**Kick-off: foldable camera quadcopter drone**

Our customer is an importer who supplies a large retail chain with own-label gadgets. The chain reopens prices every year and charges back returns. So this is a cheap product, and whatever breaks most often must be something the owner can replace. Plan for 100,000 a year.

Buyers are beginners who fly in the garden, in the park and in the living room.

What it must do:

- Fold by hand, blades fitted, into the importer's existing carry case: 150 mm long, 140 mm wide, 65 mm high. The arms must stay put in flight and in the case.
- Weigh no more than 180 g ready to fly.
- Hover for 12 minutes on 24 W, from a 3.7 V nominal supply.
- Send 1080p video to a phone over Wi-Fi, and obey the importer's 2.4 GHz handset.
- Let the pilot tilt the camera from level to straight down in 1.5 s or less. Standing on a flat floor, the camera must clear it by at least 5 mm at any tilt.
- Hold its place indoors without satellite signals.
- Show the pilot at dusk which end is the front.
- Let the owner change the battery without tools, and charge it outside the drone within two hours from a 5 V micro-B lead, which the importer packs.
- Let the owner change a blade with a small cross-head screwdriver.
- Survive a fall from 1 m onto a wooden floor.
- Work in dry weather from 0 to 40 °C, off short grass and dusty paving.

No wiring may show outside. Processes, suppliers and bought units are open. Bring me a layout with a verdict on each line above, including those you can't settle on paper.

## Design

**What 24 W and a carry case allow**

I plan on 155 g. That is 1.52 N of weight, or 0.38 N per rotor. Twelve minutes at 24 W takes 4.8 Wh. One lithium polymer cell of 3.7 V and 1.6 Ah holds 5.9 Wh, so it lands with about a fifth left.

Large, slow rotors save power, but they have to fold. With a tip circle of 121 mm, the air through each disc moves at √(0.38 / (2 × 1.2 × 0.0115)) = 3.7 m/s. The ideal power is then 1.4 W per rotor, 5.6 W in all. The whole chain needs to be only about a quarter efficient, which small, thin blades can manage. The front tips pass about 6 mm from the widest part of the nose, so I don't go larger.

The motors stand about 200 mm apart across the body and 137 mm fore and aft. That leaves 16 mm between the front and rear tip circles.

**Two storeys of arms**

The front arms fold rearward and the rear arms forward, 106° each. In one plane they would overlap for some 70 mm and have to lie side by side. Even one more 11 mm arm on each side would then widen a 125 mm package to 147 mm, and the case takes 140. So I put the front arms 22.5 mm above the rear ones. From a rear arm's underside to its topmost screw head is 22.0 mm, so it passes under the front arm with 0.5 mm to spare. That is tight: it forces low-headed hub screws, and a rear arm lifted to the end of its 1.5 mm of play may still brush the front one, so they need more height between them or less float. The rear arms must fold first.

Rigid propellers lose for the same reason. Laid along the folded arms, they would make the package 214 mm long. Each blade therefore turns on its own post, 5.5 mm from the shaft. It lies back by hand and is thrown straight by the spin.

The front pods sit high, so their covers carry 29.5 mm legs. The rear covers have 6 mm stubs. The drone stands on the front legs and the belly skids, and the stubs stay 1 mm off the floor until it tips.

**Arms that stay where they are put**

Each arm is an ABS channel, 11 mm wide and 10 mm deep with 1 mm walls, closed below by a screwed cover. The leads run inside. Toward the pivot the underside steps up 4 mm, so that the body can carry the eye from beneath. The remaining 6 mm gets side walls of 2.4 mm. I estimate that this root yields at about 10 N at the motor. Full thrust is under 1 N, so the margin is there for crashes.

The eye turns on a 5.35 mm post of the lower shell, in a 5.5 mm bore, with 0.2 mm of end float. That float lets the motor rise and droop by about 1.5 mm each way (0.2 / 10.6 × 82).

A sprung steel leaf bears on a lobe of the eye, presses its bore against the post, which should steady it, and holds the arm on its stop at either end. A moulded ABS snap would be cheaper, but it would stay bent for years and relax. The motor's reaction reaches 0.009 N·m. A 2 g jolt on a 15 g arm gives at most 0.015 × 19.6 × 0.08 = 0.024 N·m. The leaf should hold about 0.15 N·m, which is 1.8 N of hand force at the motor. In a frontal crash a front arm can then give way rearward instead of snapping.

**Rotors**

A brushed motor with a gear pair costs less, but its brushes wear and its open teeth pick up grass. I take size 1503 brushless outrunners, 4000 rpm/V, with the hub straight on the bell. On 3.7 V they idle at 14,800 rpm, against 10,500 at full throttle. At 4 A they give 4 × 0.0024 = 0.0096 N·m, against a peak of 0.009.

Blades and hubs are PA6, which bends in a strike where ABS would crack. At 10,500 rpm a 0.55 g blade pulls about 22 N on its root ring. Over 4.2 mm² that is 5 MPa.

**The nose**

The camera hangs between two cheeks on hollow trunnions. A fixed camera with a wide lens would be simpler, but it can't look both level and straight down. A 2 g servo lies inside the head and turns it against the left bracket, and the leads leave through the right one. Even if all 9 g of the head hung 10 mm off its axis, that would take 0.0009 N·m, and the servo is rated at 0.008.

Two lit lenses in the nose, above the camera, mark the front. A second camera in the belly watches the floor to hold position. The belly has two bezels, and the other one takes a blank.

**Pack, deck and boards**

The pack slides in from the tail as a closed case, 30 mm wide and 76.5 mm long, with its own charger and micro-B socket. A loose cell on a lead would be cheaper, but a beginner would crush it or pull the wires. The 31 g cell sits 20 mm behind the middle of the rotors and balances the 9 g head, 63 mm ahead of it.

A deck roofs the battery tunnel and carries the main board, four layers of FR4, 30 × 71 mm. The Wi-Fi module stands upright ahead of it. Arm leads rise through the eyes and are soldered to the board from above. The controller limits the current to 15 A.

**Moulds**

At this volume a steel mould pays for every plastic piece. ABS does for shells, head and pack, PC for the smoked windows and face panels, and acrylic for the clear lens covers. I shape the pieces to open straight: wells, slots and half-bores all lie along the draw or on the seam. Only the head shell needs slides, two of them, for its trunnion drums. The price of two storeys is that all four arms and all four covers differ, which makes eight moulds.

**Putting it together, and taking it apart**

Arms and camera head are built first. The head slides down into the cheeks, and the arms drop on their posts, open. The leaves go in behind the eyes. Then come deck, board, Wi-Fi module, soldering and plugs. The top shell, with the chin already on it, closes the body with four screws from below, through the pivot posts. Rotors and pack come last. A new blade takes two screws. A new arm needs a soldering iron, which saves four connectors. But arms are the likely break, so owners must manage it: the leads need 4 A plugs, with room above the board and a way past the leaf to be worked out.

**Against the memo**

- Folded size: met, about 135 × 125 × 56 mm with the blades laid back, in a case of 150 × 140 × 65. Whether the rear rotors always pass under the front arms without touching is to be tested.
- Mass: met on the estimate of 155 g, against 180. To be weighed.
- 12 minutes on 24 W: the cell's energy suffices at room temperature, 5.9 Wh against 4.8. Near 0 °C it gives less: to be worked out from its data sheet. Hover power is to be tested.
- Tilt: met, 90° in 1 s at the servo's 90°/s, against 1.5 s.
- Floor clearance: met. The head's lower edge swings at 16.3 mm about an axis 22 mm up, which leaves 5.7 mm, against 5.
- Arms staying put: to be tested, for wear of the plastic lobe and for wobble at full thrust.
- Video, handset and indoor hold: to be tested.
- Front visible at dusk: lamps fitted. To be tested.
- Battery change: met, by a thumb latch that frees the pack at 4 N.
- Charging: 1.6 Ah at 1.2 A is 80 minutes plus the taper, about 90. That needs a 5 V source of 1.1 A. A 0.5 A port takes over two hours (5.9 / 2.5 = 2.4), so the importer must say what his lead plugs into. To be tested.
- Blade change: met, by two cross-head M1.6 screws. But left- and right-hand blades fit the same posts and carry no mark, so an owner can mix them up. That can flip the drone at take-off: blades and arms must carry matching marks, A or B.
- 1 m fall: 1.5 J, likely missed, to be tested. The arm roots are the likely break. The arms need a tougher plastic, such as PC/ABS, and thicker root walls, still to be sized so that an arm breaks before its post, which is part of the lower shell.
- 0 to 40 °C, grass and dust: to be tested. The motors are open to dust. The rear blades turn 26 mm above the ground, where longer grass catches them: the importer must say how short his is, or the drone must stand higher. Long hard throttle in still, hot air could bring the main board to around 100 °C. It relies on the draught through its vents. The cell lies beneath, so the board needs a temperature sensor that eases the throttle, at a limit to be tested.
- No wiring outside: met, with all leads inside arms, eyes, trunnion and body.
- Cost: not costed. Thirty moulded designs are the first thing to question.

The model that follows lacks these changes, and each holds up its release:

1. Mark blades and arms; have beginners fit blades by the marks.
2. Run the board hot, pack fitted, and set its limit.
3. Redraw arms and board; drop and swap each arm.
4. Give the rear rotors more room under the front arms.

design.py (build123d, millimetres) builds the pieces and their assembly, and ends with product, the parts list, where each made piece names the folder of its shop programs. Its other words: bodies: what moves as one, the first standing still; joins: how the copies of a body hold; joints: a tree, each at 0 in the pose drawn; after: joints that move first; holds_by: the pair that keeps a setting, or hand, or load; stops: copies that meet at the end of a range; cables: drawn only; order: each copy with the way it comes from, and how far; show: about six seconds of the product at work; comes_out: pulls right out; bends: pressed aside as the other moves; limbs: a latch, tab or flap that bends as part of its piece; yearly: how many are made in a year; spec: the ratings, loads, sizes and flows of such a product; drives: what moves each axis; balances: it walks, flies, swims or balances. Part 1 of 3:

FILE: design.py
"""Folding camera quadcopter. Its pieces are drawn upright, nose toward -Y and left side toward +X; BODY turns the whole half round."""

import math
from collections import namedtuple
from functools import cache

from build123d import *


# Mouldings and screws
WALL, THIN_WALL, RIB = 1.2, 1.0, 1.1
DRAFT = 0.6  # ribs, bosses and bores
RIM_DRAFT = 2  # body shells at their seam
GATE_ROOM = 0.5  # for what is left of a gate
SHUT_OFF = 3  # openings where the halves of a mould meet face to face
PILOT, CLEAR, WELL = 1.1, 1.6, 3.1  # holes for 1.4 x 5 thread-forming screws
SCREW_D, SCREW_LENGTH, PILOT_DEPTH, BOSS = 1.4, 5, 4.8, 3
RIDGE_WIDTH, RIDGE_HEIGHT = 0.5, 0.3  # energy directors, which melt in an ultrasonic weld
M16, M16_CLEAR = 1.6, 1.8

# Body: heights and the seam between the shells, (y, z)
BELLY, REAR_SEAM, FRONT_SEAM, HORN_Z, TAIL = 3, 18.3, 40.8, 46.5, 46
CHIN_Y, CEILING = -65.4, 40
SEAM = [(80, REAR_SEAM), (12, REAR_SEAM), (0, 26), (-15, 34.5), (-28, FRONT_SEAM), (-56, FRONT_SEAM), (CHIN_Y, HORN_Z)]
CHEEK_TOP = [(-66.2, 35.3), (-78.2, 25.2)]
BELLY_END = (38.8, 4)
UNDERSIDE = [(TAIL + 4, 60), (TAIL - 0.7, 12, 5), BELLY_END, (0, BELLY), (-42, BELLY), (-58.7, 7.2, 20), (-77.8, 14.6, 11.5), (-79.4, 60)]
KEEL = [(13.2, 2), (17, 5.5), (17.3, 12.3), (17.9, 13.3), (18, 20)]
CHEEK_IN, CHEEK_EDGE, CHEEK_OUT, CHEEK_BEVEL = 18, 24.3, 25.9, 2.3
JAW = [(15, -41), (27, -59.5), (29, -90)]
BAY = [(5, -47.8, 30), (12.4, -49.4, 4), (CHEEK_IN, -58.7, 3), (CHEEK_IN, -100)]
LUG_FOOT_Z, LUG_KNEE_Z, LUG_TOP_Z = 5.2, 8.8, 25.5
LUG_FOOT = [(10, 13.3), (26.4, 24.4, 1.5), (27.5, 29, 4), (26.3, 32.2, 4), (18.3, 39.2), (10, 39.2)]
LUG = [(10, 5.3), (30, 24.9, 3), (31.3, 29.4, 6), (29.8, 33.8, 6), (19, 42.6), (10, 42.6)]
NOSE, NOSE_EDGE = [(11.6, -73.8, 6), (23.5, -93)], 2
HORN_AT, HORN_ANGLE, HORN_SEAT, HORN_CONE, HORN_BORE = (28, -81.4), 38, 12, 50, 8
HORN_LENS_D, LAMP_BORE = 11.4, 3.1

# Lofted skins. A row: y, half width at the seam, z on the centre line, then the (x, z) that shape the section out to the seam
WAIST = [
    (50, 19.8, 14, (9, 14), (15.5, 14), (18, 14), (19, 14.8), (19.4, 15.6), (19.6, 16.4)),  # tail
    (40, 21.6, 14, (10, 14), (17, 14), (19.8, 14), (20.8, 14.8), (21.2, 15.6), (21.4, 16.4)),
    (28, 22, 14, (10, 14), (17.5, 14), (20.2, 14), (21.2, 14.8), (21.6, 15.6), (21.8, 16.4)),
    (12, 22.1, 14, (10, 14), (17.5, 14), (20.2, 14), (21.2, 14.8), (21.7, 15.6), (21.9, 16.4)),
    (0, 22.4, 15.5, (10, 15.5), (17.5, 15.5), (20, 15.5), (20.5, 18), (21.4, 20), (22.1, 22.5)),
    (-15, 23, 16, (10, 16), (17.5, 16), (20, 16), (20.3, 19.5), (21.2, 25), (22.6, 30)),
    (-27, 24, 16, (10, 16), (17.5, 16), (20, 16), (20.3, 21), (21.8, 28), (23.6, 34)),
    (-34, 26.5, 16, (10, 16), (17.5, 16), (20, 16), (20.3, 24), (24, 29.5), (26.1, 34)),
    (-42, 29.6, 16, (10, 16), (17.5, 16), (20, 16), (20.5, 26), (27, 29), (29.2, 34)),
    (-54, 32, 20, (10, 20), (17.5, 20), (20, 20), (22, 29), (29.5, 31), (31.6, 35.5)),
    (CHIN_Y, 33, 32, (10, 32), (17.5, 32), (20, 32), (23, 35), (30.3, 37), (32.6, 42.3)),
    (-70, 33.2, 32.5, (10, 32.5), (17.5, 32.5), (20, 32.5), (23, 35.5), (30.4, 37.5), (32.8, 42.5)),
]
CROWN = [
    (50, 19.8, 27.5, (6, 27.5), (11, 27.3), (15.5, 26.5), (18.4, 24.5), (19.4, 22)),
    (40, 21.6, 35.5, (6, 35.5), (12, 35), (17, 33.5), (20.2, 30), (21.2, 24)),
    (28, 22, 40, (6, 40), (12, 39.6), (18.2, 38.4), (20.9, 34), (21.6, 26)),
    (12, 22.1, 43.8, (6, 43.8), (12, 43.3), (18.2, 41.6), (21, 36.5), (21.7, 27)),
    (0, 22.4, 46.3, (6, 46.3), (12, 45.8), (18.2, 44), (21.1, 39), (22, 31.5)),
    (-15, 23, 49.3, (6.5, 49.3), (12.5, 48.8), (18.3, 47.3), (21.5, 43.5), (22.6, 38.8)),
    (-27, 24, 51.5, (7, 51.5), (13, 51), (18.7, 49.8), (22.3, 47.3), (23.6, 44.2)),
    (-34, 26.5, 52.6, (7, 52.6), (14, 52.2), (20, 51.2), (24.6, 48.6), (26.1, 44.6)),
    (-42, 29.6, 53.6, (7.5, 53.6), (15, 53.4), (22, 52.6), (27.3, 49.8), (29.2, 45)),
    (-54, 32, 54.3, (8, 54.3), (15.5, 54.5), (23, 54.8), (29.4, 52), (31.6, 46)),
    (CHIN_Y, 33, 53.4, (8, 53.4), (15, 54.4), (23, 56.3), (30, 54.4), (32.6, 50.3)),
    (-74, 33.3, 49.6, (8, 49.6), (14.5, 52), (22.5, 56.5), (30.3, 55), (32.9, 50.4)),
    (-82, 33.1, 48.5, (10, 48.5), (16.5, 48.7), (23.5, 55.8), (30.5, 54.8), (32.7, 50.4)),
    (-92, 33, 48.5, (14, 48.5), (21, 48.7), (26, 54), (31, 53.5), (32.6, 50)),
]
CHIN = [
    (-60, 32.7, 39.4, (8, 39.4), (15, 39.4), (23, 35), (30.1, 37), (32.3, 42.3)),
    (CHIN_Y, 33, 39.4, (8, 39.4), (15, 39.4), (23, 35), (30.3, 37), (32.6, 42.3)),
    (-70, 33.2, 40.6, (8, 40.6), (14.7, 39.9), (22.7, 35.5), (30.3, 37.5), (32.8, 42.5)),
    (-74, 33.3, 43.2, (8, 43.2), (14.5, 41), (22.5, 36.2), (30.3, 38), (32.9, 42.6)),
    (-82, 33.1, 44.5, (10, 44.5), (16.5, 44.3), (23.5, 37.2), (30.5, 38.2), (32.7, 42.6)),
    (-92, 33, 44.5, (14, 44.5), (21, 44.3), (26, 39), (31, 39.5), (32.6, 43)),
]

# Belly
BEZEL_X, BEZEL_Y, BEZEL_D, BEZEL_Z, BEZEL_BORE, BEZEL_SEAT, BEZEL_POCKET = 9.8, -42.8, 12.2, 2, 6.6, 4.4, 7.6
FRONT_SKID_X, REAR_SKID_X, SKID_WIDTH, BELLY_ROUND = 11.5, 15.2, 1.8, 0.4
FRONT_SKID = [(-23, 3.5), (-25.3, 0), (-31, 0), (-37.4, 2.4), (-37.5, 3.5)]
REAR_SKID = [(22, 5), (25.2, 0), (34.3, 0), (37.5, 5)]
LOUVRE_Y, LOUVRE_LENGTH, LOUVRE_HALF, RECESS = (5.5, 17.8), 8, 11.1, 1.5
SCOOP_X, SCOOP_REAR, SCOOP_STEP, SCOOP_FRONT = (2, 8.4), -8.5, -17.3, (-36, -32.3)
VENT_X, VENT_WIDTH, VENT_LENGTH, VENT_Y, VENT_DOT_Y = 13.1, 1.3, 6.2, (-11.4, -20), -5.8
CLIP_Y, CLIP_HALF, CLIP_LENGTH = -2, 4.3, 3.2
SCALLOP_Y, SCALLOP_R = 41, 9.5

# Arms, each drawn from its pivot: X along the arm, Z from its underside
Arm = namedtuple("Arm", "y z heading length offset leg")
PIVOT_X, FOLD = 24.3, 106
FRONT = Arm(y=-42, z=29.5, heading=-18, length=81.5, offset=5.5, leg=29.5)
REAR = Arm(y=29.4, z=7, heading=20.6, length=84, offset=5.8, leg=6)
ARM_WIDTH, ARM_DEPTH, POD_D, DOG_LEG = 11, 10, 20, 35
POD_BLEND, LEG_BLEND = 1.5, 0.8
ROOT_Z, STEP_FROM, STEP_TO = 4, 20, 26.5
ROOT_WALL, ROOT_END = 2.4, 22  # side walls where the arm is thin
EYE_D, EYE_TOP, EYE_BORE, BUSH_D, POST_D, THRUST_D = 11.8, 11.2, 5.5, 7.3, 5.35, 7  # inside the lugs
EYE_PLAY, EYE_LAND_D = 0.1, 10.6
EYE_RIBS = [(6, ROOT_WALL), (-50, WALL), (-98, WALL)]  # direction and thickness; the first carries the root's wall on to the bush
POST_TOP = EYE_TOP + EYE_PLAY
# Detent: the leaf's nose presses with 12 N on either end of the lobe, which holds the arm on its stop, and with 28 N on its crest; 0.15 N m
LOBE_RISE, NOSE_REST, LEAF_PRELOAD = 1, 6.2, 0.6
LOBE_R = EYE_D / 2 + LOBE_RISE
LEAF_LENGTH, LEAF_HEIGHT, LEAF_THICK, LEAF_RADIUS, LEAF_SPAN = 24.2, 6, 0.4, 0.5, 22
LEAF_BEND, LEAF_ANGLE, LEAF_FLANK = 1.6, 45, 0.5  # the nose: inner radius, slant and length of its flanks
LEAF_FOOT = POST_TOP - 0.2 - LEAF_HEIGHT
WIRE_EXIT = (175, 250)  # sector of the eye's top that the leads leave by
COVER_PLAY, COVER_SEAT, COVER_BORE, COVER_SINK = 0.05, 2.6, 2.9, 1.5
COVER_SCREWS = [(-56.8, 2.6), (-11.6, -2.6), (3, 6.3), (3, -6.3)]  # from the motor's axis
COVER_START, POD_RIBS = 1.5, (0, 118, -118)
MOTOR_SEAT = 1.8  # the motor's screws end 0.6 under its coils
WINDOW_AT, WINDOW_LENGTH, WINDOW_WIDTH = -31.2, 22.5, 5
LAMP_Z, LAMP_SIZE, LAMP_PEG_X, LAMP_PEG_D = 3.7, (26, 7, 0.8), 11, 1.4
LAMP_PAD = (-11.4, 2.2)
SLEEVE_AT, SLEEVE_SIZE, SLEEVE_WALL = (-51, -0.2), (6, 1.3, 3.8), 0.2  # round the leads
LEG_BASE = [(1, -4.6, 0.8), (8.6, -4.6, 4), (8.6, 4.6, 4), (1, 4.6, 0.8)]
LEG_TIP = [(1.4, -3, 0.7), (4.9, -3, 2.2), (4.9, 3, 2.2), (1.4, 3, 0.7)]
STUB_BASE = [(3.3, -3.9, 0.8), (8.5, -2.9, 1.2), (8.5, 2.9, 1.2), (3.3, 3.9, 0.8)]
STUB_TIP = [(3.9, -2.7, 0.7), (7.5, -2.3, 1), (7.5, 2.3, 1), (3.9, 2.7, 0.7)]

# Motors and rotors, Z from the top of the pod
BELL_D, BELL_FOOT, BELL_TOP, BELL_PLATE, SHAFT_D = 18, 0.4, 7.6, 1.7, 1
MOTOR_BASE_D, MOTOR_BASE, MOTOR_PCD, MOTOR_LEAD_X, STATOR_D = 12, 1.6, 8.4, -5.2, 15
BLADE_PIVOT, HUB_WIDTH, HUB_PLATE, HUB_POST, HUB_GAP = 5.5, 5.6, 0.8, 3.4, 1.8
HUB_CAP, HUB_SCREW = 1.2, 5  # the hub's screws end 0.8 over the coils
BLADE_SWING = (-127, 119)  # back and forward, until the blade meets the hub
ROOT_D, ROOT_THICK, BLADE_EDGE, TIP_ROUND = 6.2, 1.6, 0.55, 1
BLADE = [  # radius, leading edge, trailing edge, pitch angle, rise, thickness
    (7.5, 2.1, -2.1, 0, 0, 1.4), (9.5, 2.9, -2.9, 4, 0.05, 1.4), (12, 4, -4.6, 15, 0.4, 1.3), (15, 4.9, -6.4, 19, 0.7, 1.2),
    (21, 5.6, -7.9, 18, 0.7, 1.1), (28, 5.6, -8.4, 17, 0.7, 1), (36, 5.3, -8.1, 14.5, 0.7, 1), (44, 4.6, -7, 12, 0.7, 0.9),
    (52, 3.6, -5.2, 10, 0.7, 0.8), (57, 2.9, -3.7, 9, 0.7, 0.8), (60.5, 2.3, -2.3, 9, 0.7, 0.7),
]

# Camera head, drawn from its tilt axis: Z forward, Y up
TILT_Y, TILT_Z, TILT = -67, 22, 30
FACE_Z, SPLIT_Z, BACK_Z = 10.8, 7.3, -10.5
FACE = [(9.3, -12.2, 1.5), (9.8, 0), (12.3, 13.3, 2)]
GIRTH = [(10.5, -13.6, 2.5), (11.4, 0), (13.7, 14, 3)]
BACK = [(9.3, -12.4, 3), (10.4, 0), (10.8, 10.5, 3)]
LOWER_MOUTH, LOWER_PANEL = [(8.3, -11.2, 0.8), (8.6, -0.6, 0.8)], [(7, -10.4, 0.8), (7.1, -2, 0.8)]
UPPER_MOUTH, UPPER_PANEL = [(8.8, 0.7, 0.8), (11, 12.2, 1.2)], [(7.7, 1.3, 0.8), (9.4, 10.6, 1.2)]
PANEL_Z, PANEL_THICK, PANEL_GATE_X = 8.5, 1, 4
LENS_D, LOWER_LENS, UPPER_LENS = 6, (0, -6.2), (-3.1, 5.8)  # the upper one is a dummy
LENS_THICK = 1
DRUM_D, DRUM_STEP, DRUM_END, TRUNNION_D = 14, 14.7, 16, 6
IDLER_TIP = 10.8  # leaves the head's leads room to turn into it
HEAD_SCREW, HEAD_SEAT = (5.2, 7), 0.5
SERVO_X, SERVO_Y, SERVO_HALF, SPLINE_D, SPLINE_FLATS, SPLINE_END = (-6.5, 7), (-10.2, 3.1), 3.1, 3.6, 3, 10
CAMERA_SIDE, CAMERA_BARREL = 7.4, 5

# Battery pack but for its latch
PACK_HALF, PACK_FRONT, PACK_REAR, PACK_FLOOR, PACK_SPLIT, PACK_TOP, PACK_PLAY = 15, -27, 49.5, 6.5, 14.5, 23.9, 0.3
PACK_CHAMFER, PACK_HEEL, PACK_TAIL_Z, PACK_LIP = 1.5, 40.6, 13.8, 1.2
PACK_GUIDES = [(-17, 0.16), (-6, 0.3)]  # y, play
# The latch frees the pack at 4 N, and lies flat on the roof of its recess at 7 N
LATCH_START, LATCH_ROOT, LATCH_KNEE, LATCH_END, LATCH_HALF = 3, 12, 31, 39.2, 9
LATCH_THICK, LATCH_TIP_Z, LATCH_PAD_Z, LATCH_STOP_Z, LATCH_LIFT = 1.7, 7.3, 4.9, 9.5, 4
LATCH_PEG, LATCH_PEG_D, LATCH_RIDGES = (5, 7.5), 2, (2, 8)
GRIP_Y, GRIP_PITCH = 33.4, 1.8
BARB_X, BARB_Y, BARB_Z, CATCH_Z = (5.5, 8.5), 30.6, 5.3, 6.3
CELL_SIZE, CELL_FRONT, CELL_Z, CELL_PLAY = (26, 53, 11.5), -10.9, LATCH_STOP_Z + THIN_WALL, 0.3
LEAD_SLOT = 2.7  # between the two halves of the bulkhead
PLUG_X, PLUG_Y, PLUG_Z, PLUG_SIZE, PLUG_PITCH = -7, -30.3, 11.6, (9, 4, 6), 4
PLUG_BLADES = [(PLUG_PITCH / 2, 1.5), (-PLUG_PITCH / 2, 1.2)]  # x, half height
CHARGER_AT, CHARGER_SIZE, USB_WIDTH = (5.8, -19.1), (14, 13.6, 0.8), 8.4
CHARGER_PAD_X, CHARGER_PAD_Y, CHARGER_LAMP_X = (-5.2, 5.2, 2.9), 5.4, 5.9  # plus, minus and thermistor

# Deck and electronics
DECK_Z, DECK_FRONT, DECK_REAR = PACK_TOP + PACK_PLAY, -44, 41
DECK_SCREW_X, DECK_SCREW_Y, DECK_PILOT = 17.6, (-24, -2), 7.5
BOARD_Z, BOARD_HALF, BOARD_FRONT, BOARD_REAR, BOARD_THICK = DECK_Z + 4.7, 15, -38, 33, 1
BOARD_TOP = BOARD_Z + BOARD_THICK
BOARD_HOLES = [(x, y) for y in (-11, 10) for x in (12.2, -12.2)]
PAD_X, FRONT_PADS, REAR_PADS = 13.4, (-19, -22.8, -26.6, -33.4, -35.9), (18, 21.8, 25.6, 28.6, 31)  # lands for each arm's three phases and two lamp leads
BATTERY_PAD_Y = -34.6
WIFI_Y, WIFI_SIZE = -41, (26, 20, 1)
WIFI_SOCKETS, FLOW_SOCKET_X = [(-8.5, -1), (-1, 1)], 0  # along its top edge: x and face, for the camera and for the main board
BUTTON_AT, BUTTON_D, BUTTON_TOP, BUTTON_GUIDE, BUTTON_PLAY, BUTTON_GRIP, BUTTON_TRAVEL = (0, 20), 8.6, 40.7, 38.4, 0.3, 2, 0.3
BUTTON_LEAD_IN, BUTTON_FLANGE, SWITCH_TOP, PLUNGER_D = 0.8, 1.2, 7, 2.5
BAROMETER_AT, FOAM_SIDE, FOAM_THICK = (4.5, 7.6), 6, 4
FOAM_SEAT = BOARD_TOP + FOAM_THICK - 1.1
NOSE_PLUG, WIFI_PLUG, SERVO_PLUG, ANTENNA_AT = (2.6, -30.4), (0, -24.8), (0, -19.2), (-13, 3)
SH_DEPTH, SH_HEIGHT, SH_MATED, SH_OFFSET = 2.9, 4.25, 6.3, -0.45  # JST SH, 1 mm pitch
LEAD_SILL = 31  # the head's leads cross this rib, beneath the front arm
CHIN_SCREW = (9, -60)
TONGUE_HALF = 20.4  # the chin's tongue reaches right across the top of each trunnion bracket
TABS = [(-12, 22.8), (-22, 23.4), (-60, 32.5)]  # locate the top shell: y, half width of the body


def level(z):
    return Plane.XY.offset(z)


def polar(r, angle):
    return r * math.cos(math.radians(angle)), r * math.sin(math.radians(angle))


def slope(angle):
    return math.tan(math.radians(angle))


def rect(x0, x1, y0, y1, r=0):
    return [(x0, y0, r), (x1, y0, r), (x1, y1, r), (x0, y1, r)]


def pad(at, width, length, r=0):
    return rect(at[0] - width / 2, at[0] + width / 2, at[1] - length / 2, at[1] + length / 2, r)


def whole(half):
    """A symmetric outline from its right half."""
    return [*half, *((-x, *rest) for x, *rest in reversed(half))]


def moved(points, dx, dy):
    return [(x + dx, y + dy, *r) for x, y, *r in points]


def both(*solids):
    """Left and right."""
    return [*solids, *(s.mirror(Plane.YZ) for s in solids)]


def corners(points):
    """Each corner of a closed outline: its place, the directions into and out of it, and its radius."""
    spots = [Vector(p[0], p[1]) for p in points]
    for k, p in enumerate(points):
        yield spots[k], (spots[k] - spots[k - 1]).normalized(), (spots[(k + 1) % len(spots)] - spots[k]).normalized(), p[2] if len(p) > 2 else 0


def inset(points, by):
    """A closed outline moved inward; its corner radii follow."""
    turn = math.copysign(1, sum(a[0] * b[1] - a[1] * b[0] for a, b in zip(points, [*points[1:], points[0]])))
    out = []
    for p, a, b, r in corners(points):
        q = p + Vector(0, 0, turn).cross(a + b) * (by / (1 + a.dot(b)))
        out.append((q.X, q.Y, r and max(r - by * math.copysign(1, turn * a.cross(b).Z), 0.15)))
    return out


def outline(points, plane=Plane.XY):
    """A sketch from corners (a, b) or (a, b, radius)."""
    runs = []
    for p, a, b, r in corners(points):
        half = math.radians(a.get_angle(b)) / 2
        reach = r * math.tan(half)
        runs.append((p - a * reach, r and p + (b - a).normalized() * (r / math.cos(half) - r), p + b * reach, r))
    edges = []
    for (start, middle, end, r), following in zip(runs, [*runs[1:], runs[0]]):
        if r:
            edges.append(Edge.make_three_point_arc(*map(plane.from_local_coords, (start, middle, end))))
        if (following[0] - end).length > 1e-5:
            edges.append(Edge.make_line(*map(plane.from_local_coords, (end, following[0]))))
    return Face(Wire(edges))


def ruled(*sketches):
    return Solid.make_loft([s.outer_wire() for s in sketches], ruled=True)


def prism(points, root, tip, draft=DRAFT, plane=Plane.XY):
    """An extrusion that narrows from its root to its tip by the draft."""
    if not draft:
        return Solid.extrude(outline(points, plane.offset(root)), plane.z_dir * (tip - root))
    return ruled(outline(points, plane.offset(root)), outline(inset(points, abs(tip - root) * slope(draft)), plane.offset(tip)))


def across(points, x0, x1, draft=0):
    """An outline in (y, z), extruded along X."""
    return prism(points, x0, x1, draft, Plane.YZ)


def peg(at, root, tip, d, draft=DRAFT, plane=Plane.XY):
    """A round boss, pin or hole, d across at its root."""
    base = Plane(plane.from_local_coords((*at, root)), z_dir=plane.z_dir * math.copysign(1, tip - root))
    height = abs(tip - root)
    return Solid.make_cone(d / 2, d / 2 - height * slope(draft), height, base) if draft else Solid.make_cylinder(d / 2, height, base)


def pilot(at, mouth, end):
    """A screw's pilot that also cores its boss; it is drafted, and has its size at the middle of the thread."""
    return peg(at, mouth, end, PILOT + SCREW_LENGTH * slope(DRAFT))


def turned(points):
    """An outline in (radius, z), revolved about Z."""
    return Solid.revolve(outline(points, Plane.XZ), 360, Axis.Z)


def sector(start, end, reach):
    return [(0, 0), *(polar(reach, start + (end - start) * k / 4) for k in range(5))]


def faired(rows, count):
    """Rows at even steps of their first number, on curves that pass through the given ones and never overshoot."""
    steps = [b[0] - a[0] for a, b in zip(rows, rows[1:])]
    rates = [[(v - u) / h for u, v in zip(a, b)] for a, b, h in zip(rows, rows[1:], steps)]
    slopes = [rates[0], *([2 * p * q / (p + q) if p * q > 0 else 0 for p, q in zip(a, b)] for a, b in zip(rates, rates[1:])), rates[-1]]
    out = []
    for i in range(count):
        at = rows[0][0] + sum(steps) * i / (count - 1)
        k = next((k for k, h in enumerate(steps) if (at - rows[k][0]) / h <= 1), len(steps) - 1)
        t, h = (at - rows[k][0]) / steps[k], steps[k]
        out.append([(1 + 2 * t) * (1 - t) ** 2 * a + t * (1 - t) ** 2 * h * p + t * t * (3 - 2 * t) * b + t * t * (t - 1) * h * q
                    for a, b, p, q in zip(rows[k], rows[k + 1], slopes[k], slopes[k + 1])])
    return out


def seam(y):
    """Height of the seam between the shells."""
    for (y0, z0), (y1, z1) in zip(SEAM, SEAM[1:]):
        if y >= y1:
            return z0 + (z1 - z0) * (y - y0) / (y1 - y0)
    return HORN_Z


def hull(rows, wall, rim=seam, step=3):
    """A smooth half body through the rows, drafted from the seam and running a little past it. With a wall: the room inside."""
    nets = []
    for y, width, centre, *points in rows:
        side = math.copysign(1, centre - rim(y))
        flank = [(width - h * slope(RIM_DRAFT), rim(y) + side * h) for h in (min(2.5, abs(points[-1][1] - rim(y)) / 2), 0, -2.5, -5)]
        nets.append([y, *(v for p in [(0, centre), *points, *flank] for v in p)])
    nets = [[Vector(x, row[0], z) for x, z in zip(row[1::2], row[2::2])] for row in faired(nets, round((rows[0][0] - rows[-1][0]) / step))]
    sections = []
    for i, net in enumerate(nets):
        before, after, half = nets[max(i - 1, 0)], nets[min(i + 1, len(nets) - 1)], []
        for k, p in enumerate(net):
            a = (p - net[k - 1]).normalized() if k else Vector(1, 0, 0)
            b = (net[k + 1] - p).normalized() if 0 < k < len(net) - 1 else a
            inward = Vector(0, side, 0).cross(a + b) / (1 + a.dot(b))
            lean = (after[k] - before[k]).dot(inward.normalized()) / (after[k] - before[k]).Y
            half.append(p + inward * wall * min(math.hypot(1, lean), 1.5))
        net = [*(Vector(-p.X, p.Y, p.Z) for p in half[:0:-1]), *half]
        points = [(a + b * 4 + c) / 6 for a, b, c in zip(net, net[1:], net[2:])]
        curve = Edge.make_spline(points, [(net[2] - net[0]) / 2, (net[-1] - net[-3]) / 2], parameters=list(range(len(points))), scale=False)
        sections.append(Wire([curve, Edge.make_line(points[-1], points[0])]))
    return Solid.make_loft(sections)


# ---------------------------------------------------------------- body

def beside(line, z, reach=70):
    """All that lies between a line in (y, z) and the height z, across the whole body."""
    return across([*line, (line[-1][0], z), (line[0][0], z)], -reach, reach)


TOP_RIM = [*SEAM, (-130, HORN_Z)]
LOWER_RIM = [*SEAM, *CHEEK_TOP, (-130, CHEEK_TOP[1][1])]


def arm_place(arm, side):
    """Where an arm's own frame lies; side is 1 on the left and -1 on the right."""
    return Pos(side * PIVOT_X, arm.y, arm.z) * Rot(0, 0, 90 - side * (90 - arm.heading))


def arm_hand(arm, side):
    """1 where the arm steps aside toward its own +Y, -1 where it is the mirror image."""
    return side if arm is REAR else -side


def arm_slots():
    """The openings that the arms swing in; their floors carry the eyes, and their ends are the stops."""
    slots = []
    for arm in (FRONT, REAR):
        start_in, knee_in, _, _, knee_out, start_out = [Vector(*p[:2]) for p in arm_bar(arm, ROOT_Z * slope(DRAFT) - 0.03)]
        folded = [p.rotate(Axis.Z, -FOLD) for p in (knee_in + Vector(10, 0), knee_in, start_in)]
        points = [start_out, knee_out, knee_out + Vector(16, 0), Vector(*polar(30, -FOLD / 2)), *folded, Vector(*polar(2, 160))]
        place = arm_place(arm, 1)
        slots += [place * prism([(p.X, p.Y * arm_hand(arm, 1)) for p in points], ROOT_Z - EYE_PLAY, 22, -SHUT_OFF),
                  place * peg((0, 0), ROOT_Z - EYE_PLAY, 22, 2 * LOBE_R + 0.6, -DRAFT)]
    return both(*slots)


def bay(wall, top):
    """The camera's bay between the cheeks; it narrows upward."""
    return prism(inset(whole(BAY), -wall), -10, top)


@cache
def jaw(wall):
    """The block that the cheeks are cut from, bevelled along its outer edges."""
    side = [(-30, 60), (-30, 0), *UNDERSIDE[5:]]
    over = 1 / (CHEEK_OUT - CHEEK_EDGE) * CHEEK_BEVEL
    leaning = Plane((CHEEK_OUT - 1.2 * wall, 0, 0), x_dir=(0, 1, 0), z_dir=(1, 0, -slope(DRAFT)))
    outer = outline(inset(side, CHEEK_BEVEL + wall / 3), leaning)
    inner = outline(inset(side, wall / 3 - over), Plane.YZ.offset(CHEEK_EDGE - 1 - 1.2 * wall))
    with BuildPart() as block:
        loft([outer.mirror(Plane.YZ), inner.mirror(Plane.YZ), inner, outer], ruled=True)
        loft([outline(inset(whole(JAW), by + wall), level(z)) for z, by in ((wall / 2, 4), (9 + wall / 2, 0), (50, -0.7))], ruled=True, mode=Mode.INTERSECT)
    return block.part


@cache
def lower_skin(wall):
    """Keel, waist, rear lugs and cheeks as one solid, or the room at that depth inside them."""
    lug = ruled(outline(inset(LUG_FOOT, wall / 2), level(LUG_FOOT_Z + wall)),
                outline(inset(LUG, wall + 0.15), level(LUG_KNEE_Z + wall / 2)),
                outline(inset(LUG, wall), level(REAR_SEAM + 1)))
    with BuildPart() as skin:
        extrude(outline(inset(whole(KEEL), wall), Plane.XZ.offset(-52)), amount=108, dir=(0, -1, 0))
        add([jaw(wall), *both(lug)])
        add(hull(WAIST, wall))
        add(across(inset(UNDERSIDE, wall), -50, 50), mode=Mode.INTERSECT)
    return skin.part


def belly_z(y):
    return BELLY + max(y, 0) * (BELLY_END[1] - BELLY) / BELLY_END[0]


def belly_recesses(grow=0):
    """Two louvres across the belly, two scoops along it, and the clip's pocket. Grown by the wall, they are the pads behind them."""
    cuts = []
    for y in LOUVRE_Y:
        end = y + LOUVRE_LENGTH
        ramp = [(y - 2, 0), (y - 2, belly_z(y) + RECESS + grow), (y + 1, belly_z(y) + RECESS + grow), (end + 2, belly_z(end) - 0.2 + grow), (end + 2, 0)]
        cuts.append(prism(inset(rect(-LOUVRE_HALF, LOUVRE_HALF, y, end, 1), -grow), 2, 8, 3) & across(ramp, -15, 15))
    plan = [(SCOOP_X[0], SCOOP_REAR, 1.5), (SCOOP_X[0], SCOOP_FRONT[0] - 1, 1.3), (SCOOP_X[1], SCOOP_FRONT[1], 0.8), (SCOOP_X[1], SCOOP_REAR, 1.5)]
    floor = [(SCOOP_REAR + 2, 0), (SCOOP_REAR + 2, BELLY + grow), (SCOOP_STEP + grow, BELLY + 0.7 + grow),
             (SCOOP_STEP + grow - 0.1, BELLY + RECESS + grow), (-40, BELLY + RECESS + grow), (-40, 0)]
    cuts += both(prism(inset(plan, -grow), 2, 8, 3) & across(floor, 0, 12))
    return [*cuts, prism(inset(pad((0, CLIP_Y), 2 * CLIP_HALF, CLIP_LENGTH - 0.4), -grow), 2, BELLY + 1 + grow, 3)]


def belly_holes():
    """Vents, the clip's slits, the bezels' mouths, the scallop for the latch and the screw wells under the pivots."""
    holes = [prism(pad((VENT_X, y), VENT_WIDTH, VENT_LENGTH, VENT_WIDTH / 2), 2, 5.2, 0) for y in VENT_Y]
    holes.append(peg((VENT_X, VENT_DOT_Y), 2, 5.2, 1.5, 0))
    holes.append(prism(pad((CLIP_HALF, CLIP_Y), 1, CLIP_LENGTH), 2, 6, 0))  # 1 mm wide
    holes.append(Pos(BEZEL_X, BEZEL_Y) * turned([(0, 1), (5.1, 1), (4.8, BEZEL_SEAT - WALL), (BEZEL_BORE / 2, BEZEL_SEAT - WALL),
                                                 (BEZEL_BORE / 2, BEZEL_SEAT), (0, BEZEL_SEAT)]))
    for arm in (FRONT, REAR):
        top = arm.z + POST_TOP
        holes.append(Pos(PIVOT_X, arm.y) * turned([(0, top - 18), (WELL / 2 + 0.1, top - 18), (WELL / 2 - 0.1, top - WALL), (CLEAR / 2, top - WALL),
                                                   (CLEAR / 2, top), (0, top)]))
    return [*both(*holes), peg((0, SCALLOP_Y), 2, PACK_FLOOR, 2 * SCALLOP_R)]


def leaf_rise():
    """How far the detent leaf's nose stands out from its legs."""
    run, rise = polar(1, LEAF_ANGLE)
    return (2 * LEAF_BEND + LEAF_THICK) * (1 - run) + LEAF_FLANK * rise


def leaf_x():
    """The face of the detent leaf that its two supports bear on."""
    return PIVOT_X - NOSE_REST + LEAF_PRELOAD - leaf_rise() - LEAF_THICK


def leaf_ends(arm, beyond):
    """The two places along the body that lie so far beyond the leaf's span."""
    return [arm.y + way * (LEAF_SPAN / 2 + beyond) for way in (1, -1)]


def battery_mouth(root, tip):
    return prism(rect(-PACK_HALF - PACK_PLAY, PACK_HALF + PACK_PLAY, LATCH_END - 2, 60), root, tip, -SHUT_OFF)


def bracket_side(r, top):
    """Half the notch in a cheek, or of the bracket that fills it, from the tilt axis: round below, and widening upward."""
    foot = r * slope(45 - SHUT_OFF / 2)
    return [(foot, -r, r - 0.01), (foot + (top + r) * slope(SHUT_OFF), top)]


def lower_pockets():
    """Seats that open upward: for the trunnion brackets, the chin's tongue, the detent leaves, the belly's lenses and the pack."""
    notch = moved(whole(bracket_side(DRUM_D / 2 + 0.1, CEILING + 1 - TILT_Z)), TILT_Y, TILT_Z)
    pockets = [across(notch, 14, CHEEK_IN + WALL + 0.1) & prism(rect(CHEEK_IN - 0.8, 30, -90, -40), TILT_Z - DRUM_D, CEILING + 2, -SHUT_OFF),
               prism(pad((BEZEL_X, BEZEL_Y), BEZEL_POCKET, BEZEL_POCKET + 2 * GATE_ROOM, 0.5), BEZEL_SEAT, 9, -DRAFT)]
    pockets += [prism(pad((leaf_x() + 1, arm.y), 2, LEAF_LENGTH + 0.2), arm.z + LEAF_FOOT, arm.z + POST_TOP + 2, -DRAFT) for arm in (FRONT, REAR)]
    return [*both(*pockets), prism(inset(bay_roof(), -0.2), CEILING, CEILING + 4, -DRAFT), battery_mouth(PACK_FLOOR - 0.2, 30)]


def leaf_posts(arm):
    """A post behind each end of a detent leaf; they stand above the seam, and guide the leaf as it is pushed in."""
    back, face, posts = leaf_x() - THIN_WALL, leaf_x() + 0.5, []
    for way in (1, -1):
        near, end, far = (arm.y + way * reach for reach in (LEAF_SPAN / 2, LEAF_LENGTH / 2 + 0.2, LEAF_LENGTH / 2 + 0.2 + WALL))
        posts.append(prism([(back, near), (face, near), (face, end), (face + 1.3, end), (face + 1.3, far), (back, far)], arm.z + POST_TOP + 1.2, 2, -DRAFT))
    return posts


def leaf_ties(arm):
    """Ribs from those posts to the flank; the foremost is low, and lets the head's leads pass."""
    tops = (arm.z + POST_TOP, LEAD_SILL if arm is FRONT else arm.z + POST_TOP)
    return [prism(rect(leaf_x(), 34, y - WALL / 2, y + WALL / 2), top, 2, -DRAFT) for y, top in zip(leaf_ends(arm, (LEAF_LENGTH - LEAF_SPAN + WALL) / 2 + 0.2), tops)]


def lower_fittings():
    side = [prism(rect(10.5, 11.7, PACK_FRONT, LATCH_END + 2), PACK_FLOOR - 0.1, 2, -DRAFT),  # rail under the pack
            prism(pad((BEZEL_X, BEZEL_Y), BEZEL_POCKET + 2 * WALL, BEZEL_POCKET + 3 * WALL, 1), 7, 2, -DRAFT)]
    for y in DECK_SCREW_Y:  # bosses, stood off the flank on ribs
        side += [peg((DECK_SCREW_X, y), DECK_Z, 2, BOSS, -DRAFT), prism(rect(DECK_SCREW_X, 26, y - RIB / 2, y + RIB / 2), DECK_Z - 1, 2, -DRAFT)]
    side += [prism(rect(PACK_HALF + play, 19, y - RIB / 2, y + RIB / 2), PACK_SPLIT + 1, 2, -DRAFT) for y, play in PACK_GUIDES]  # bring the pack on to its plug
    for arm in (FRONT, REAR):
        side += [peg((PIVOT_X, arm.y), arm.z + ROOT_Z, arm.z - 14, THRUST_D, -DRAFT), *leaf_posts(arm), *leaf_ties(arm),
                 prism(rect(PIVOT_X - EYE_D / 2, PIVOT_X, arm.y - WALL / 2, arm.y + WALL / 2), arm.z + ROOT_Z, 2, -DRAFT)]  # carries the eye's rim against the lift
    near = leaf_ends(FRONT, 0.05)[1]
    side.append(prism(rect(14, leaf_x() - 0.5, near - 1.5, near), CEILING - 0.2, 2, -DRAFT))  # ties the foremost post to the camera's bay
    side.append(prism(rect(PIVOT_X - 1.2, 30, FRONT.y + 9.4, FRONT.y + 12.6), FRONT_SEAM + 1, 2, -DRAFT))  # backs the folded arm's stop
    width, depth, height = PLUG_SIZE
    holder = prism(pad((PLUG_X, PLUG_Y), width + 2.4, depth + 2.4), PLUG_Z + height, 2, -DRAFT)
    holder -= [prism(pad((PLUG_X, PLUG_Y), width + 0.2, depth + 0.2), PLUG_Z, 20, -DRAFT),
               prism(pad((PLUG_X, PLUG_Y), width - 2.4, depth + 6), BELLY + RECESS + WALL, 20, -DRAFT)]
    catch = [(BARB_Y + 0.27, 3), (BARB_Y + 0.3, CATCH_Z), (BARB_Y + 1.5, CATCH_Z), (BARB_Y + 3.3, 4.6), (BARB_Y + 3.3, 3)]
    return [*both(*side, across(catch, BARB_X[0] - 0.5, 11)), holder, *belly_recesses(WALL)]


@cache
def make_lower_shell():
    room = lower_skin(WALL) - bay(WALL, CEILING) - lower_fittings()
    skids = [across(side, x - SKID_WIDTH / 2, x + SKID_WIDTH / 2) & prism(pad((x, 0), SKID_WIDTH - 0.1, 100), 5.1, -1, 1)
             for x, side in ((FRONT_SKID_X, FRONT_SKID), (REAR_SKID_X, REAR_SKID))]
    skids = [s.fillet(BELLY_ROUND, [e for e in s.edges() if e.center().Z < BELLY - 0.3 and abs((e % 0).X) < 0.5 and abs((e % 0).Z) < 0.99]) for s in skids]
    bezel = Pos(BEZEL_X, BEZEL_Y) * turned([(0, 5.4), (BEZEL_D / 2 + 0.1, 5.4), (BEZEL_D / 2, BEZEL_Z, BELLY_ROUND), (0, BEZEL_Z)])
    with BuildPart() as shell:
        add(lower_skin(0))
        add(both(*skids, bezel))
        add(room, mode=Mode.SUBTRACT)
        add(bay(0, 60), mode=Mode.SUBTRACT)
        add(beside(LOWER_RIM, 70) - both(*leaf_posts(FRONT), *leaf_posts(REAR)), mode=Mode.SUBTRACT)
        add(arm_slots(), mode=Mode.SUBTRACT)
        # Pivot posts
        add(both(*(Pos(PIVOT_X, arm.y, arm.z) * turned([(0, ROOT_Z - EYE_PLAY), (POST_D / 2, ROOT_Z - EYE_PLAY), (POST_D / 2 - 0.07, POST_TOP - 0.4),
                                                        (POST_D / 2 - 0.4, POST_TOP), (0, POST_TOP)]) for arm in (FRONT, REAR))))
        add([*belly_recesses(), *lower_pockets()], mode=Mode.SUBTRACT)
        add(peg((CLIP_Y - 0.1, BELLY + 1.05), -CLIP_HALF, CLIP_HALF, 2, 0, Plane.YZ))  # the clip's bar
        add(belly_holes(), mode=Mode.SUBTRACT)
        add(both(*(pilot((DECK_SCREW_X, y), DECK_Z, DECK_Z - DECK_PILOT) for y in DECK_SCREW_Y)), mode=Mode.SUBTRACT)
    return shell.part


def horn_place(side=1):
    """The seat of a horn's lens, Z pointing out."""
    return Pos(side * HORN_AT[0], HORN_AT[1], HORN_Z) * Rot(0, 0, side * HORN_ANGLE) * Rot(90, 0, 0)


def nose_place():
    return Pos(0, NOSE[0][1], HORN_Z) * Rot(90, 0, 0)


def horned(body, wall, side):
    """A loft with the notch between the horns and the cone round each lens; side is 1 above the seam and -1 below."""
    cone = turned([(0, 0), (HORN_SEAT / 2, 0), (13, (HORN_SEAT / 2 - 13) / slope(HORN_CONE)), (13, 16), (0, 16)])
    with BuildPart() as nose:
        add(body)
        add(prism(inset(whole([*NOSE, (NOSE[1][0], -100)]), 0.14 - wall), HORN_Z - 4 * side, HORN_Z + 16 * side, -RIM_DRAFT), mode=Mode.SUBTRACT)
        if not wall:
            fillet([e for e in nose.edges() if min(side * (p.Z - HORN_Z) for p in (e @ 0, e @ 1)) > 1 and abs(e.center().X) < NOSE[1][0]
                    and NOSE[1][1] + 2 < e.center().Y < NOSE[0][1] + 1], NOSE_EDGE)
        add([horn_place(s) * Pos(0, 0, -1.3 * wall) * Rot(0, 0, -90 * side) * cone for s in (1, -1)], mode=Mode.SUBTRACT)
    return nose.part


def nose_holes():
    """Bores for the status lamp and the horns' lenses, half in each shell."""
    horn = peg((0, 0), 1, -2.4, HORN_BORE, 0) & across([(-5, -3), (5, -3), (5, 0.3), (0, 0.8), (-5, 0.3)], -5, 5)
    return [nose_place() * peg((0, 0), 1, -2.2, LAMP_BORE, 0), *(horn_place(s) * horn for s in (1, -1))]


@cache
def top_skin(wall):
    lug = prism(inset(LUG, wall), REAR_SEAM - 1, LUG_TOP_Z - wall, RIM_DRAFT)
    with BuildPart() as skin:
        add(horned(hull(CROWN, wall), wall, 1))
        add(both(lug.chamfer(0.8, None, lug.edges().group_by(Axis.Z)[-1]) if not wall else lug))
        add(across([(TAIL - wall + 0.3, REAR_SEAM - 4), (TAIL - wall - 1.5, 38), (60, 38), (60, REAR_SEAM - 4)], -40, 40), mode=Mode.SUBTRACT)
    return skin.part


def top_holes():
    """The button's hole and six cooling slots over the main board."""
    slots = [prism(pad((x, -8), 1.4, 12, 0.69), 52, 43) for x in (4, 7.5, 11)]
    r = BUTTON_D / 2 + BUTTON_PLAY
    guide = turned([(0, BUTTON_GUIDE), (r + 0.5, BUTTON_GUIDE), (r, BUTTON_GUIDE + BUTTON_LEAD_IN), (r + 0.08, 46), (0, 46)])
    return [Pos(*BUTTON_AT) * guide, *both(*slots)]


def top_mouth():
    return battery_mouth(DECK_Z, 10) & prism(rect(-20, 20, DECK_REAR, 60), 0, 30, 0)


def top_fittings():
    side = [peg((PIVOT_X, arm.y), arm.z + POST_TOP - 1, arm.z + 32, BOSS, -DRAFT) for arm in (FRONT, REAR)]
    side += [prism(moved(plan, PIVOT_X, arm.y), arm.z + POST_TOP - 1, arm.z + 32, -DRAFT)  # crossed ribs that hold the eye down; one runs out to the wall
             for arm in (FRONT, REAR) for plan in (rect(0.2 - THRUST_D / 2, 9, -RIB / 2, RIB / 2), pad((0, 0), RIB, THRUST_D - 0.4))]
    side += [prism(rect(leaf_x() - 0.8, 36, y - RIB / 2, y + RIB / 2), FRONT_SEAM - 1, 58, -DRAFT) for y in leaf_ends(FRONT, -1.5)]  # keep the front leaves in
    side += [prism(rect(width - 2.85, 36, y - WALL / 2, y + WALL / 2), seam(y) - 1, 58, -DRAFT) for y, width in TABS]
    side.append(peg(CHIN_SCREW, HORN_Z, 58, BOSS, -DRAFT))
    side.append(prism(rect(12, 12 + RIB, DECK_REAR - 4, 50), DECK_Z + WALL, 45, -DRAFT))  # holds the deck's tail down
    side.append(prism(pad(((WIFI_SIZE[0] - RIB) / 2, WIFI_Y), RIB, 5), DECK_Z + WALL + WIFI_SIZE[1] + 0.2, 58, -DRAFT))  # keeps the Wi-Fi module in its slots
    tube = peg(BAROMETER_AT, FOAM_SEAT, 50, FOAM_SIDE - 0.4, -DRAFT) - peg(BAROMETER_AT, FOAM_SEAT, 50, FOAM_SIDE - 0.4 - 2 * RIB)  # carries the barometer's foam
    return [*both(*side), tube, peg(BUTTON_AT, BUTTON_GUIDE, 50, BUTTON_D + 2 * (BUTTON_PLAY + WALL), -DRAFT)]


@cache
def make_top_shell():
    with BuildPart() as shell:
        add(top_skin(0))
        add(top_skin(WALL) - top_fittings(), mode=Mode.SUBTRACT)
        add(beside(TOP_RIM, 0), mode=Mode.SUBTRACT)
        add(both(*(prism(rect(width - 2.8, width - 1.6, y - 0.58, y + 0.58), seam(y) + 1, seam(y) - 2) for y, width in TABS)))
        add([*nose_holes(), *top_holes(), top_mouth()], mode=Mode.SUBTRACT)
        # The bosses are cored up to the wall
        pilots = [((PIVOT_X, FRONT.y), FRONT_SEAM, 49.4), ((PIVOT_X, REAR.y), REAR_SEAM, LUG_TOP_Z - WALL), (CHIN_SCREW, HORN_Z, 52.8)]
        add(both(*(pilot(*hole) for hole in pilots)), mode=Mode.SUBTRACT)
    return shell.part


@cache
def chin_skin(wall):
    return horned(hull(CHIN, wall, lambda y: HORN_Z, 2), wall, -1)


def behind_chin(by=0):
    """All that lies behind the chin's slanting joint with the lower shell."""
    (y0, z0), (y1, z1) = SEAM[-1], CHEEK_TOP[0]
    return across([(y0 + (y1 - y0) * (z - z0) / (z1 - z0) - by, z) for z in (20, 60)] + [(-20, 60), (-20, 20)], -50, 50)


def bay_roof():
    """The chin's tongue, which lies on the bay's walls and holds the brackets down."""
    middle, (x0, y0, r0), (x1, y1, r1) = inset(whole(BAY), -0.2)[:3]
    corner = y1 + (y1 - y0) * (TONGUE_HALF - x1) / (x1 - x0)  # the slanting edge runs on over the bracket
    return whole([middle, (x0, y0, r0), (TONGUE_HALF, corner, r1), (TONGUE_HALF, CHIN_Y - 1.4)])


def chin_wells():
    return both(Pos(*CHIN_SCREW) * turned([(0, CEILING - 1), (WELL / 2 + 0.05, CEILING - 1), (WELL / 2 - 0.05, HORN_Z - WALL), (CLEAR / 2, HORN_Z - WALL),
                                           (CLEAR / 2, HORN_Z), (0, HORN_Z)]))


@cache
def make_chin():
    bulkhead = behind_chin(WALL) & prism(rect(-40, 40, -80, -50), 20, CEILING + WALL, 0)
    with BuildPart() as chin:
        add(chin_skin(0))
        add(chin_skin(WALL) - bulkhead, mode=Mode.SUBTRACT)
        add([behind_chin(), prism(rect(-50, 50, -100, -50), HORN_Z, 60, 0)], mode=Mode.SUBTRACT)
        extrude(outline(bay_roof(), level(CEILING)), amount=WALL, dir=(0, 0, 1))
        add(both(peg(CHIN_SCREW, CEILING + WALL, HORN_Z, WELL + 2 * WALL)))
        add([*nose_holes(), *chin_wells()], mode=Mode.SUBTRACT)
    return chin.part


def deck_windows():
    return [*(pad((0, y), 17, 13, 2) for y in (-14, 5, 24)), pad((PLUG_X, BOARD_FRONT + 0.8), PLUG_PITCH + 3, 5.6, 1)]

@cache
def make_deck():
    """Roof of the battery tunnel."""
    half, top = PACK_HALF + PACK_PLAY, DECK_Z + WALL
    width, _, thick = WIFI_SIZE
    with BuildPart() as deck:
        with BuildSketch(level(DECK_Z)):
            add(outline(whole([(half, DECK_FRONT, 1), (half, PACK_FRONT - 0.5), (half + WALL, PACK_FRONT + 0.5), (half + WALL, DECK_REAR, 1)])))
            with Locations(*[(0, y) for y in DECK_SCREW_Y]):
                SlotCenterToCenter(2 * DECK_SCREW_X, 3.4)
            with Locations(*[(0, y) for y in leaf_ends(REAR, -1.5)]):
                Rectangle(2 * leaf_x() + 2, WALL)
        extrude(amount=WALL)
        add(both(prism(rect(half, half + WALL, DECK_SCREW_Y[1] + 4, DECK_REAR - 1), DECK_Z, REAR_SEAM + 2),  # guides the pack
                 across([(25, DECK_Z), (26, PACK_TOP + 0.15), (36, PACK_TOP + 0.15), (38, DECK_Z)], 10, 10 + WALL),  # keeps it from rising with its latch
                 *(prism(rect(half + 0.5, leaf_x() + 1, y - WALL / 2, y + WALL / 2), DECK_Z, REAR_SEAM) for y in leaf_ends(REAR, -1.5)),  # keep the rear leaves in
                 prism(rect(width / 2 - 1.5, width / 2 + 1.5, WIFI_Y - 1.9, WIFI_Y + 1.9, 0.5), top, top + 9)))
        add([peg(at, top, BOARD_Z, BOSS + 0.4) for at in BOARD_HOLES])
        add(peg((0, BUTTON_AT[1] - 4.5), top, BOARD_Z, 2))  # takes the push on the power button
        add(prism(pad((PLUG_X, PLUG_Y), 1.3, 4), DECK_Z, PLUG_Z + PLUG_SIZE[2] + 0.1))  # holds the battery plug down
        add(prism(pad((0, WIFI_Y), width + 0.2, thick + 0.1), top, top + 10, -DRAFT), mode=Mode.SUBTRACT)
        extrude([outline(w, level(DECK_Z)) for w in deck_windows()], amount=WALL, dir=(0, 0, 1), mode=Mode.SUBTRACT)
        add([peg(at, BOARD_Z, DECK_Z, PILOT, 0) for at in BOARD_HOLES], mode=Mode.SUBTRACT)
        add(both(*(peg((DECK_SCREW_X, y), top, DECK_Z, CLEAR, 0) for y in DECK_SCREW_Y)), mode=Mode.SUBTRACT)
    return deck.part


def make_horn_lens():
    with BuildPart() as lens:
        revolve(outline([(0, 2.2), (1, 2), (1.7, 1.5), (2.3, 1.5), (2.5, 1.8), (3.9, 1.7), (4.1, 1.4), (HORN_LENS_D / 2, 1.1), (HORN_LENS_D / 2, 0), (HORN_BORE / 2 - 0.05, 0),
                         (HORN_BORE / 2 - 0.05, -2.1), (HORN_BORE / 2 - 0.35, -2.4), (LAMP_BORE / 2, -2.4), (LAMP_BORE / 2, 0.2), (0, 0.2)], Plane.XZ), Axis.Z)
    return lens.part


def make_belly_blank():
    with BuildPart() as blank:
        extrude(outline(pad((0, 0), BEZEL_POCKET - 0.2, BEZEL_POCKET - 0.2, 0.6)), amount=1, dir=(0, 0, 1))
        add(peg((0, 0), 0, -0.9, BEZEL_BORE - 0.1, 2))
    return blank.part


def make_power_button():
    """Cap pressed on the switch's plunger, Z from the plunger's tip."""
    r, top, grip, wall = BUTTON_D / 2, BUTTON_TOP - BOARD_TOP - SWITCH_TOP, (PLUNGER_D - 0.04) / 2, THIN_WALL
    with BuildPart() as button:
        revolve(outline([(0, top), (r - 0.05, top, 0.8), (r, wall), (r + BUTTON_FLANGE, wall), (r + BUTTON_FLANGE, 0), (r - wall, 0), (r - wall - 0.05, top - WALL),
                         (grip + wall + 0.05, top - WALL), (grip + wall, -BUTTON_GRIP), (grip + 0.2, -BUTTON_GRIP), (grip, 0.3 - BUTTON_GRIP), (grip, 0),
                         (grip - 0.4, 0), (grip - 0.45, top - WALL), (0, top - WALL)], Plane.XZ), Axis.Z)
    return button.part


def make_detent_leaf():
    """Spring whose nose bears on the lobe of an arm's eye.."""
    t, outer, run = LEAF_THICK, LEAF_BEND + LEAF_THICK, polar(1, LEAF_ANGLE)[0]
    peak = leaf_rise() + LEAF_BEND * (1 / run - 1)  # where the flanks would meet, on the back
    foot = peak / slope(LEAF_ANGLE)
    front = [(LEAF_LENGTH / 2, t), (foot + t * slope(LEAF_ANGLE / 2), t, LEAF_BEND), (0, peak + t / run, outer)]
    back = [(LEAF_LENGTH / 2, 0), (foot, 0, outer), (0, peak, LEAF_BEND)]
    with BuildPart() as leaf:
        extrude(outline([*whole(front)[:3], *whole(front)[4:], *whole(back)[:3:-1], *back[::-1]], Plane.YZ), amount=LEAF_HEIGHT / 2, both=True)
        fillet([e for e in leaf.edges().filter_by(Axis.Z) if abs(e.center().Y) > LEAF_SPAN / 2], LEAF_RADIUS)
    return leaf.part


# ---------------------------------------------------------------- arms

def arm_bar(arm, by=0):
    """Plan of an arm from its pivot, through the dog-leg, to the motor's axis."""
    half, knee = ARM_WIDTH / 2 - by, arm.offset / slope(DOG_LEG)
    mitre = half * slope(DOG_LEG / 2)
    return [polar(half, DOG_LEG - 90), (knee + mitre, arm.offset - half, 2 + by), (arm.length, arm.offset - half),
            (arm.length, arm.offset + half), (knee - mitre, arm.offset + half, 6 - by), polar(half, DOG_LEG + 90)]


def on_arm(arm, x, y=0):
    """A place measured from the motor's axis."""
    return arm.length + x, arm.offset + y


def arm_body(arm, by, top, draft=DRAFT):
    """Bar and pod, inset from the outer face."""
    body = prism(arm_bar(arm, by), 0, top, draft) + peg(on_arm(arm, 0), 0, top, POD_D - 2 * by, draft)
    return body.fillet(POD_BLEND + by, [e for e in body.edges() if abs((e % 0).Z) > 0.9 and arm.length - POD_D / 2 < e.center().X < arm.length])


def under_arm(arm, lift=0):
    """All that lies below the arm's underside, which steps up toward the root square to the dog-leg."""
    along = lambda x: x * math.cos(math.radians(DOG_LEG)) + arm.offset * math.sin(math.radians(DOG_LEG))
    side = [(-60, -60), (140, -60), (140, 0), (along(STEP_TO), 0, 3), (along(STEP_FROM), ROOT_Z, 3), (-60, ROOT_Z)]
    return prism(inset(side, -lift), -90, 110, 0, Plane.XZ.rotated((0, 0, DOG_LEG)))


def motor_screws():
    return [polar(MOTOR_PCD / 2, angle) for angle in (0, 120, 240)]


def arm_holes(arm):
    """Through the top of an arm: the pivot bore, the ways for the leads, and the motor's screws and clip."""
    roof = ARM_DEPTH - 2
    bore = turned([(0, 0), (EYE_BORE / 2 + 0.3, 0), (EYE_BORE / 2 + 0.3, ROOT_Z), (EYE_BORE / 2, ROOT_Z + 0.3), (EYE_BORE / 2 - 0.07, EYE_TOP + 1), (0, EYE_TOP + 1)])
    exit_slot = (peg((0, 0), roof, EYE_TOP + 1, EYE_D - 2 * THIN_WALL - 0.35, 0) - peg((0, 0), roof, EYE_TOP + 1, BUSH_D + 0.14, 0)) & prism(sector(*WIRE_EXIT, 9), 0, 20, 0)
    return [bore, exit_slot, prism(pad(on_arm(arm, MOTOR_LEAD_X), 3, 3.4, 1), roof, ARM_DEPTH + 1, 0), peg(on_arm(arm, 0), roof, ARM_DEPTH + 1, 3.4, 0),
            *(peg(on_arm(arm, *at), roof, ARM_DEPTH + 1, M16_CLEAR, 0) for at in motor_screws())]


def eye(arm):
    """The eye with its detent lobe. Its top is chamfered, so that it bends the leaf as that is pushed in behind the open arm."""
    r, nose = EYE_D / 2, LEAF_BEND + LEAF_THICK
    lead = math.degrees(math.acos(((NOSE_REST + nose) ** 2 + r ** 2 - (nose + LOBE_RISE) ** 2) / (2 * r * (NOSE_REST + nose))))  # from the resting nose to the lobe's end
    with BuildPart() as part:
        add(peg((0, 0), 0, EYE_TOP, EYE_D))
        with BuildSketch(level(ROOT_Z)):
            SlotArc(Edge.make_circle(r, start_angle=180 - abs(arm.heading) + lead, end_angle=180 - abs(arm.heading) + FOLD - lead), 2 * LOBE_RISE)
        extrude(amount=EYE_TOP - ROOT_Z, taper=DRAFT)
        add(peg((0, 0), EYE_TOP, 0, EYE_LAND_D, -45), mode=Mode.INTERSECT)
    return part.part


@cache
def arm_channel(arm):
    roof, inner = ARM_DEPTH - THIN_WALL, ARM_WIDTH / 2 - THIN_WALL
    # Inside: the pivot bush and the ribs that tie it to the eye, the motor's seat, cored bosses tied to the wall, and ribs for the lamp board and the cover
    fittings = [peg((0, 0), 0, roof + 1, BUSH_D - 0.08, -DRAFT), peg(on_arm(arm, 0), ARM_DEPTH - MOTOR_SEAT, roof + 1, MOTOR_BASE_D + 0.4, 0)]
    fittings += [Rot(0, 0, way) * prism(pad((6.5, 0), 7, thick), ROOT_Z + WALL + 0.1, roof + 1, -DRAFT) for way, thick in EYE_RIBS]
    for x, y in COVER_SCREWS:
        tie = Rot(0, 0, math.degrees(math.atan2(y, max(x, 0)))) * prism(rect(0, 4, -0.7, 0.7), COVER_SEAT + 0.5, roof + 1, -DRAFT)
        fittings += [peg(on_arm(arm, x, y), COVER_SEAT, roof + 1, BOSS, -DRAFT), Pos(*on_arm(arm, x, y)) * tie]
    over_lamps = LAMP_Z + LAMP_SIZE[2] + 0.35
    fittings += [prism(pad(on_arm(arm, WINDOW_AT + x, s * inner), 1, 3.6), over_lamps, roof + 1, -DRAFT) for x in (7, -7) for s in (1, -1)]
    fittings += [Pos(*on_arm(arm, 0)) * Rot(0, 0, way) * prism(pad((POD_D / 2 - THIN_WALL, 0), 3, 1), WALL + 0.05, roof + 1, -DRAFT) for way in POD_RIBS]
    root_walls = prism(rect(-10, ROOT_END, -10, 20), 0, roof + 1, -DRAFT) - under_arm(arm, WALL + 0.1) - prism(arm_bar(arm, ROOT_WALL), 0, roof + 2)
    room = arm_body(arm, THIN_WALL, roof) - root_walls + peg((0, 0), 0, roof, EYE_D - 2 * THIN_WALL)
    with BuildPart() as channel:
        add(arm_body(arm, 0, ARM_DEPTH))
        fillet(channel.edges().group_by(Axis.Z)[-1].filter_by(GeomType.LINE).sort_by(SortBy.LENGTH)[-2:], 0.6)
        add(eye(arm))
        add(room - fittings, mode=Mode.SUBTRACT)
        add(under_arm(arm), mode=Mode.SUBTRACT)
        add(arm_holes(arm), mode=Mode.SUBTRACT)
        add([pilot(on_arm(arm, *at), COVER_SEAT, roof - 0.1) for at in COVER_SCREWS], mode=Mode.SUBTRACT)
    return channel.part


def leg_sections(arm):
    return [moved(points, *on_arm(arm, 0)) for points in ((LEG_BASE, LEG_TIP) if arm is FRONT else (STUB_BASE, STUB_TIP))]


def leg(arm):
    """A leg, blended into the cover; the blend runs out at the cover's edge."""
    base, tip = leg_sections(arm)
    with BuildPart() as part:
        loft([outline(base), outline(tip, level(-arm.leg))], ruled=True)
        add(peg(on_arm(arm, 0), 0, WALL / 2, 2 * POD_D, 0))
        fillet(part.faces().filter_by(Plane.XY).sort_by(Axis.Z)[1].inner_wires()[0].edges(), LEG_BLEND)
        add(peg(on_arm(arm, 0), WALL / 2, -arm.leg, POD_D - 2 * (THIN_WALL + 2 * COVER_PLAY), 0), mode=Mode.INTERSECT)
    return part.part


def leg_core(arm):
    """The hollow of a leg."""
    base, tip = leg_sections(arm)
    return ruled(outline(inset(base, 1.1), level(WALL + 0.1)), outline(inset(tip, 1.1), level(2 - arm.leg)))


def cover_wells(arm):
    well = turned([(0, -1), (COVER_BORE / 2, -1), (COVER_BORE / 2, COVER_SINK), (CLEAR / 2, COVER_SINK), (CLEAR / 2, COVER_SEAT), (0, COVER_SEAT)])
    return [Pos(*on_arm(arm, *at)) * well for at in COVER_SCREWS]


@cache
def arm_cover(arm):
    _, tip = leg_sections(arm)
    with BuildPart() as cover:
        add(under_arm(arm, WALL))
        add([peg(on_arm(arm, *at), 0, COVER_SEAT, COVER_BORE + 1.9, 0) for at in COVER_SCREWS])
        add(under_arm(arm), mode=Mode.SUBTRACT)
        add(arm_body(arm, THIN_WALL + COVER_PLAY, ARM_DEPTH), mode=Mode.INTERSECT)
        add([peg((0, 0), 0, ARM_DEPTH, EYE_D - 1.6, 0), prism(rect(-10, COVER_START, -10, 10), 0, ARM_DEPTH, 0)], mode=Mode.SUBTRACT)
        add(leg(arm))
        add([leg_core(arm), prism(inset(tip, 0.6), -arm.leg, 0.5 - arm.leg, 5), *cover_wells(arm)], mode=Mode.SUBTRACT)
        with BuildSketch():
            with Locations(on_arm(arm, WINDOW_AT)):
                SlotOverall(WINDOW_LENGTH, WINDOW_WIDTH)
        extrude(amount=WALL, mode=Mode.SUBTRACT)
    return cover.part
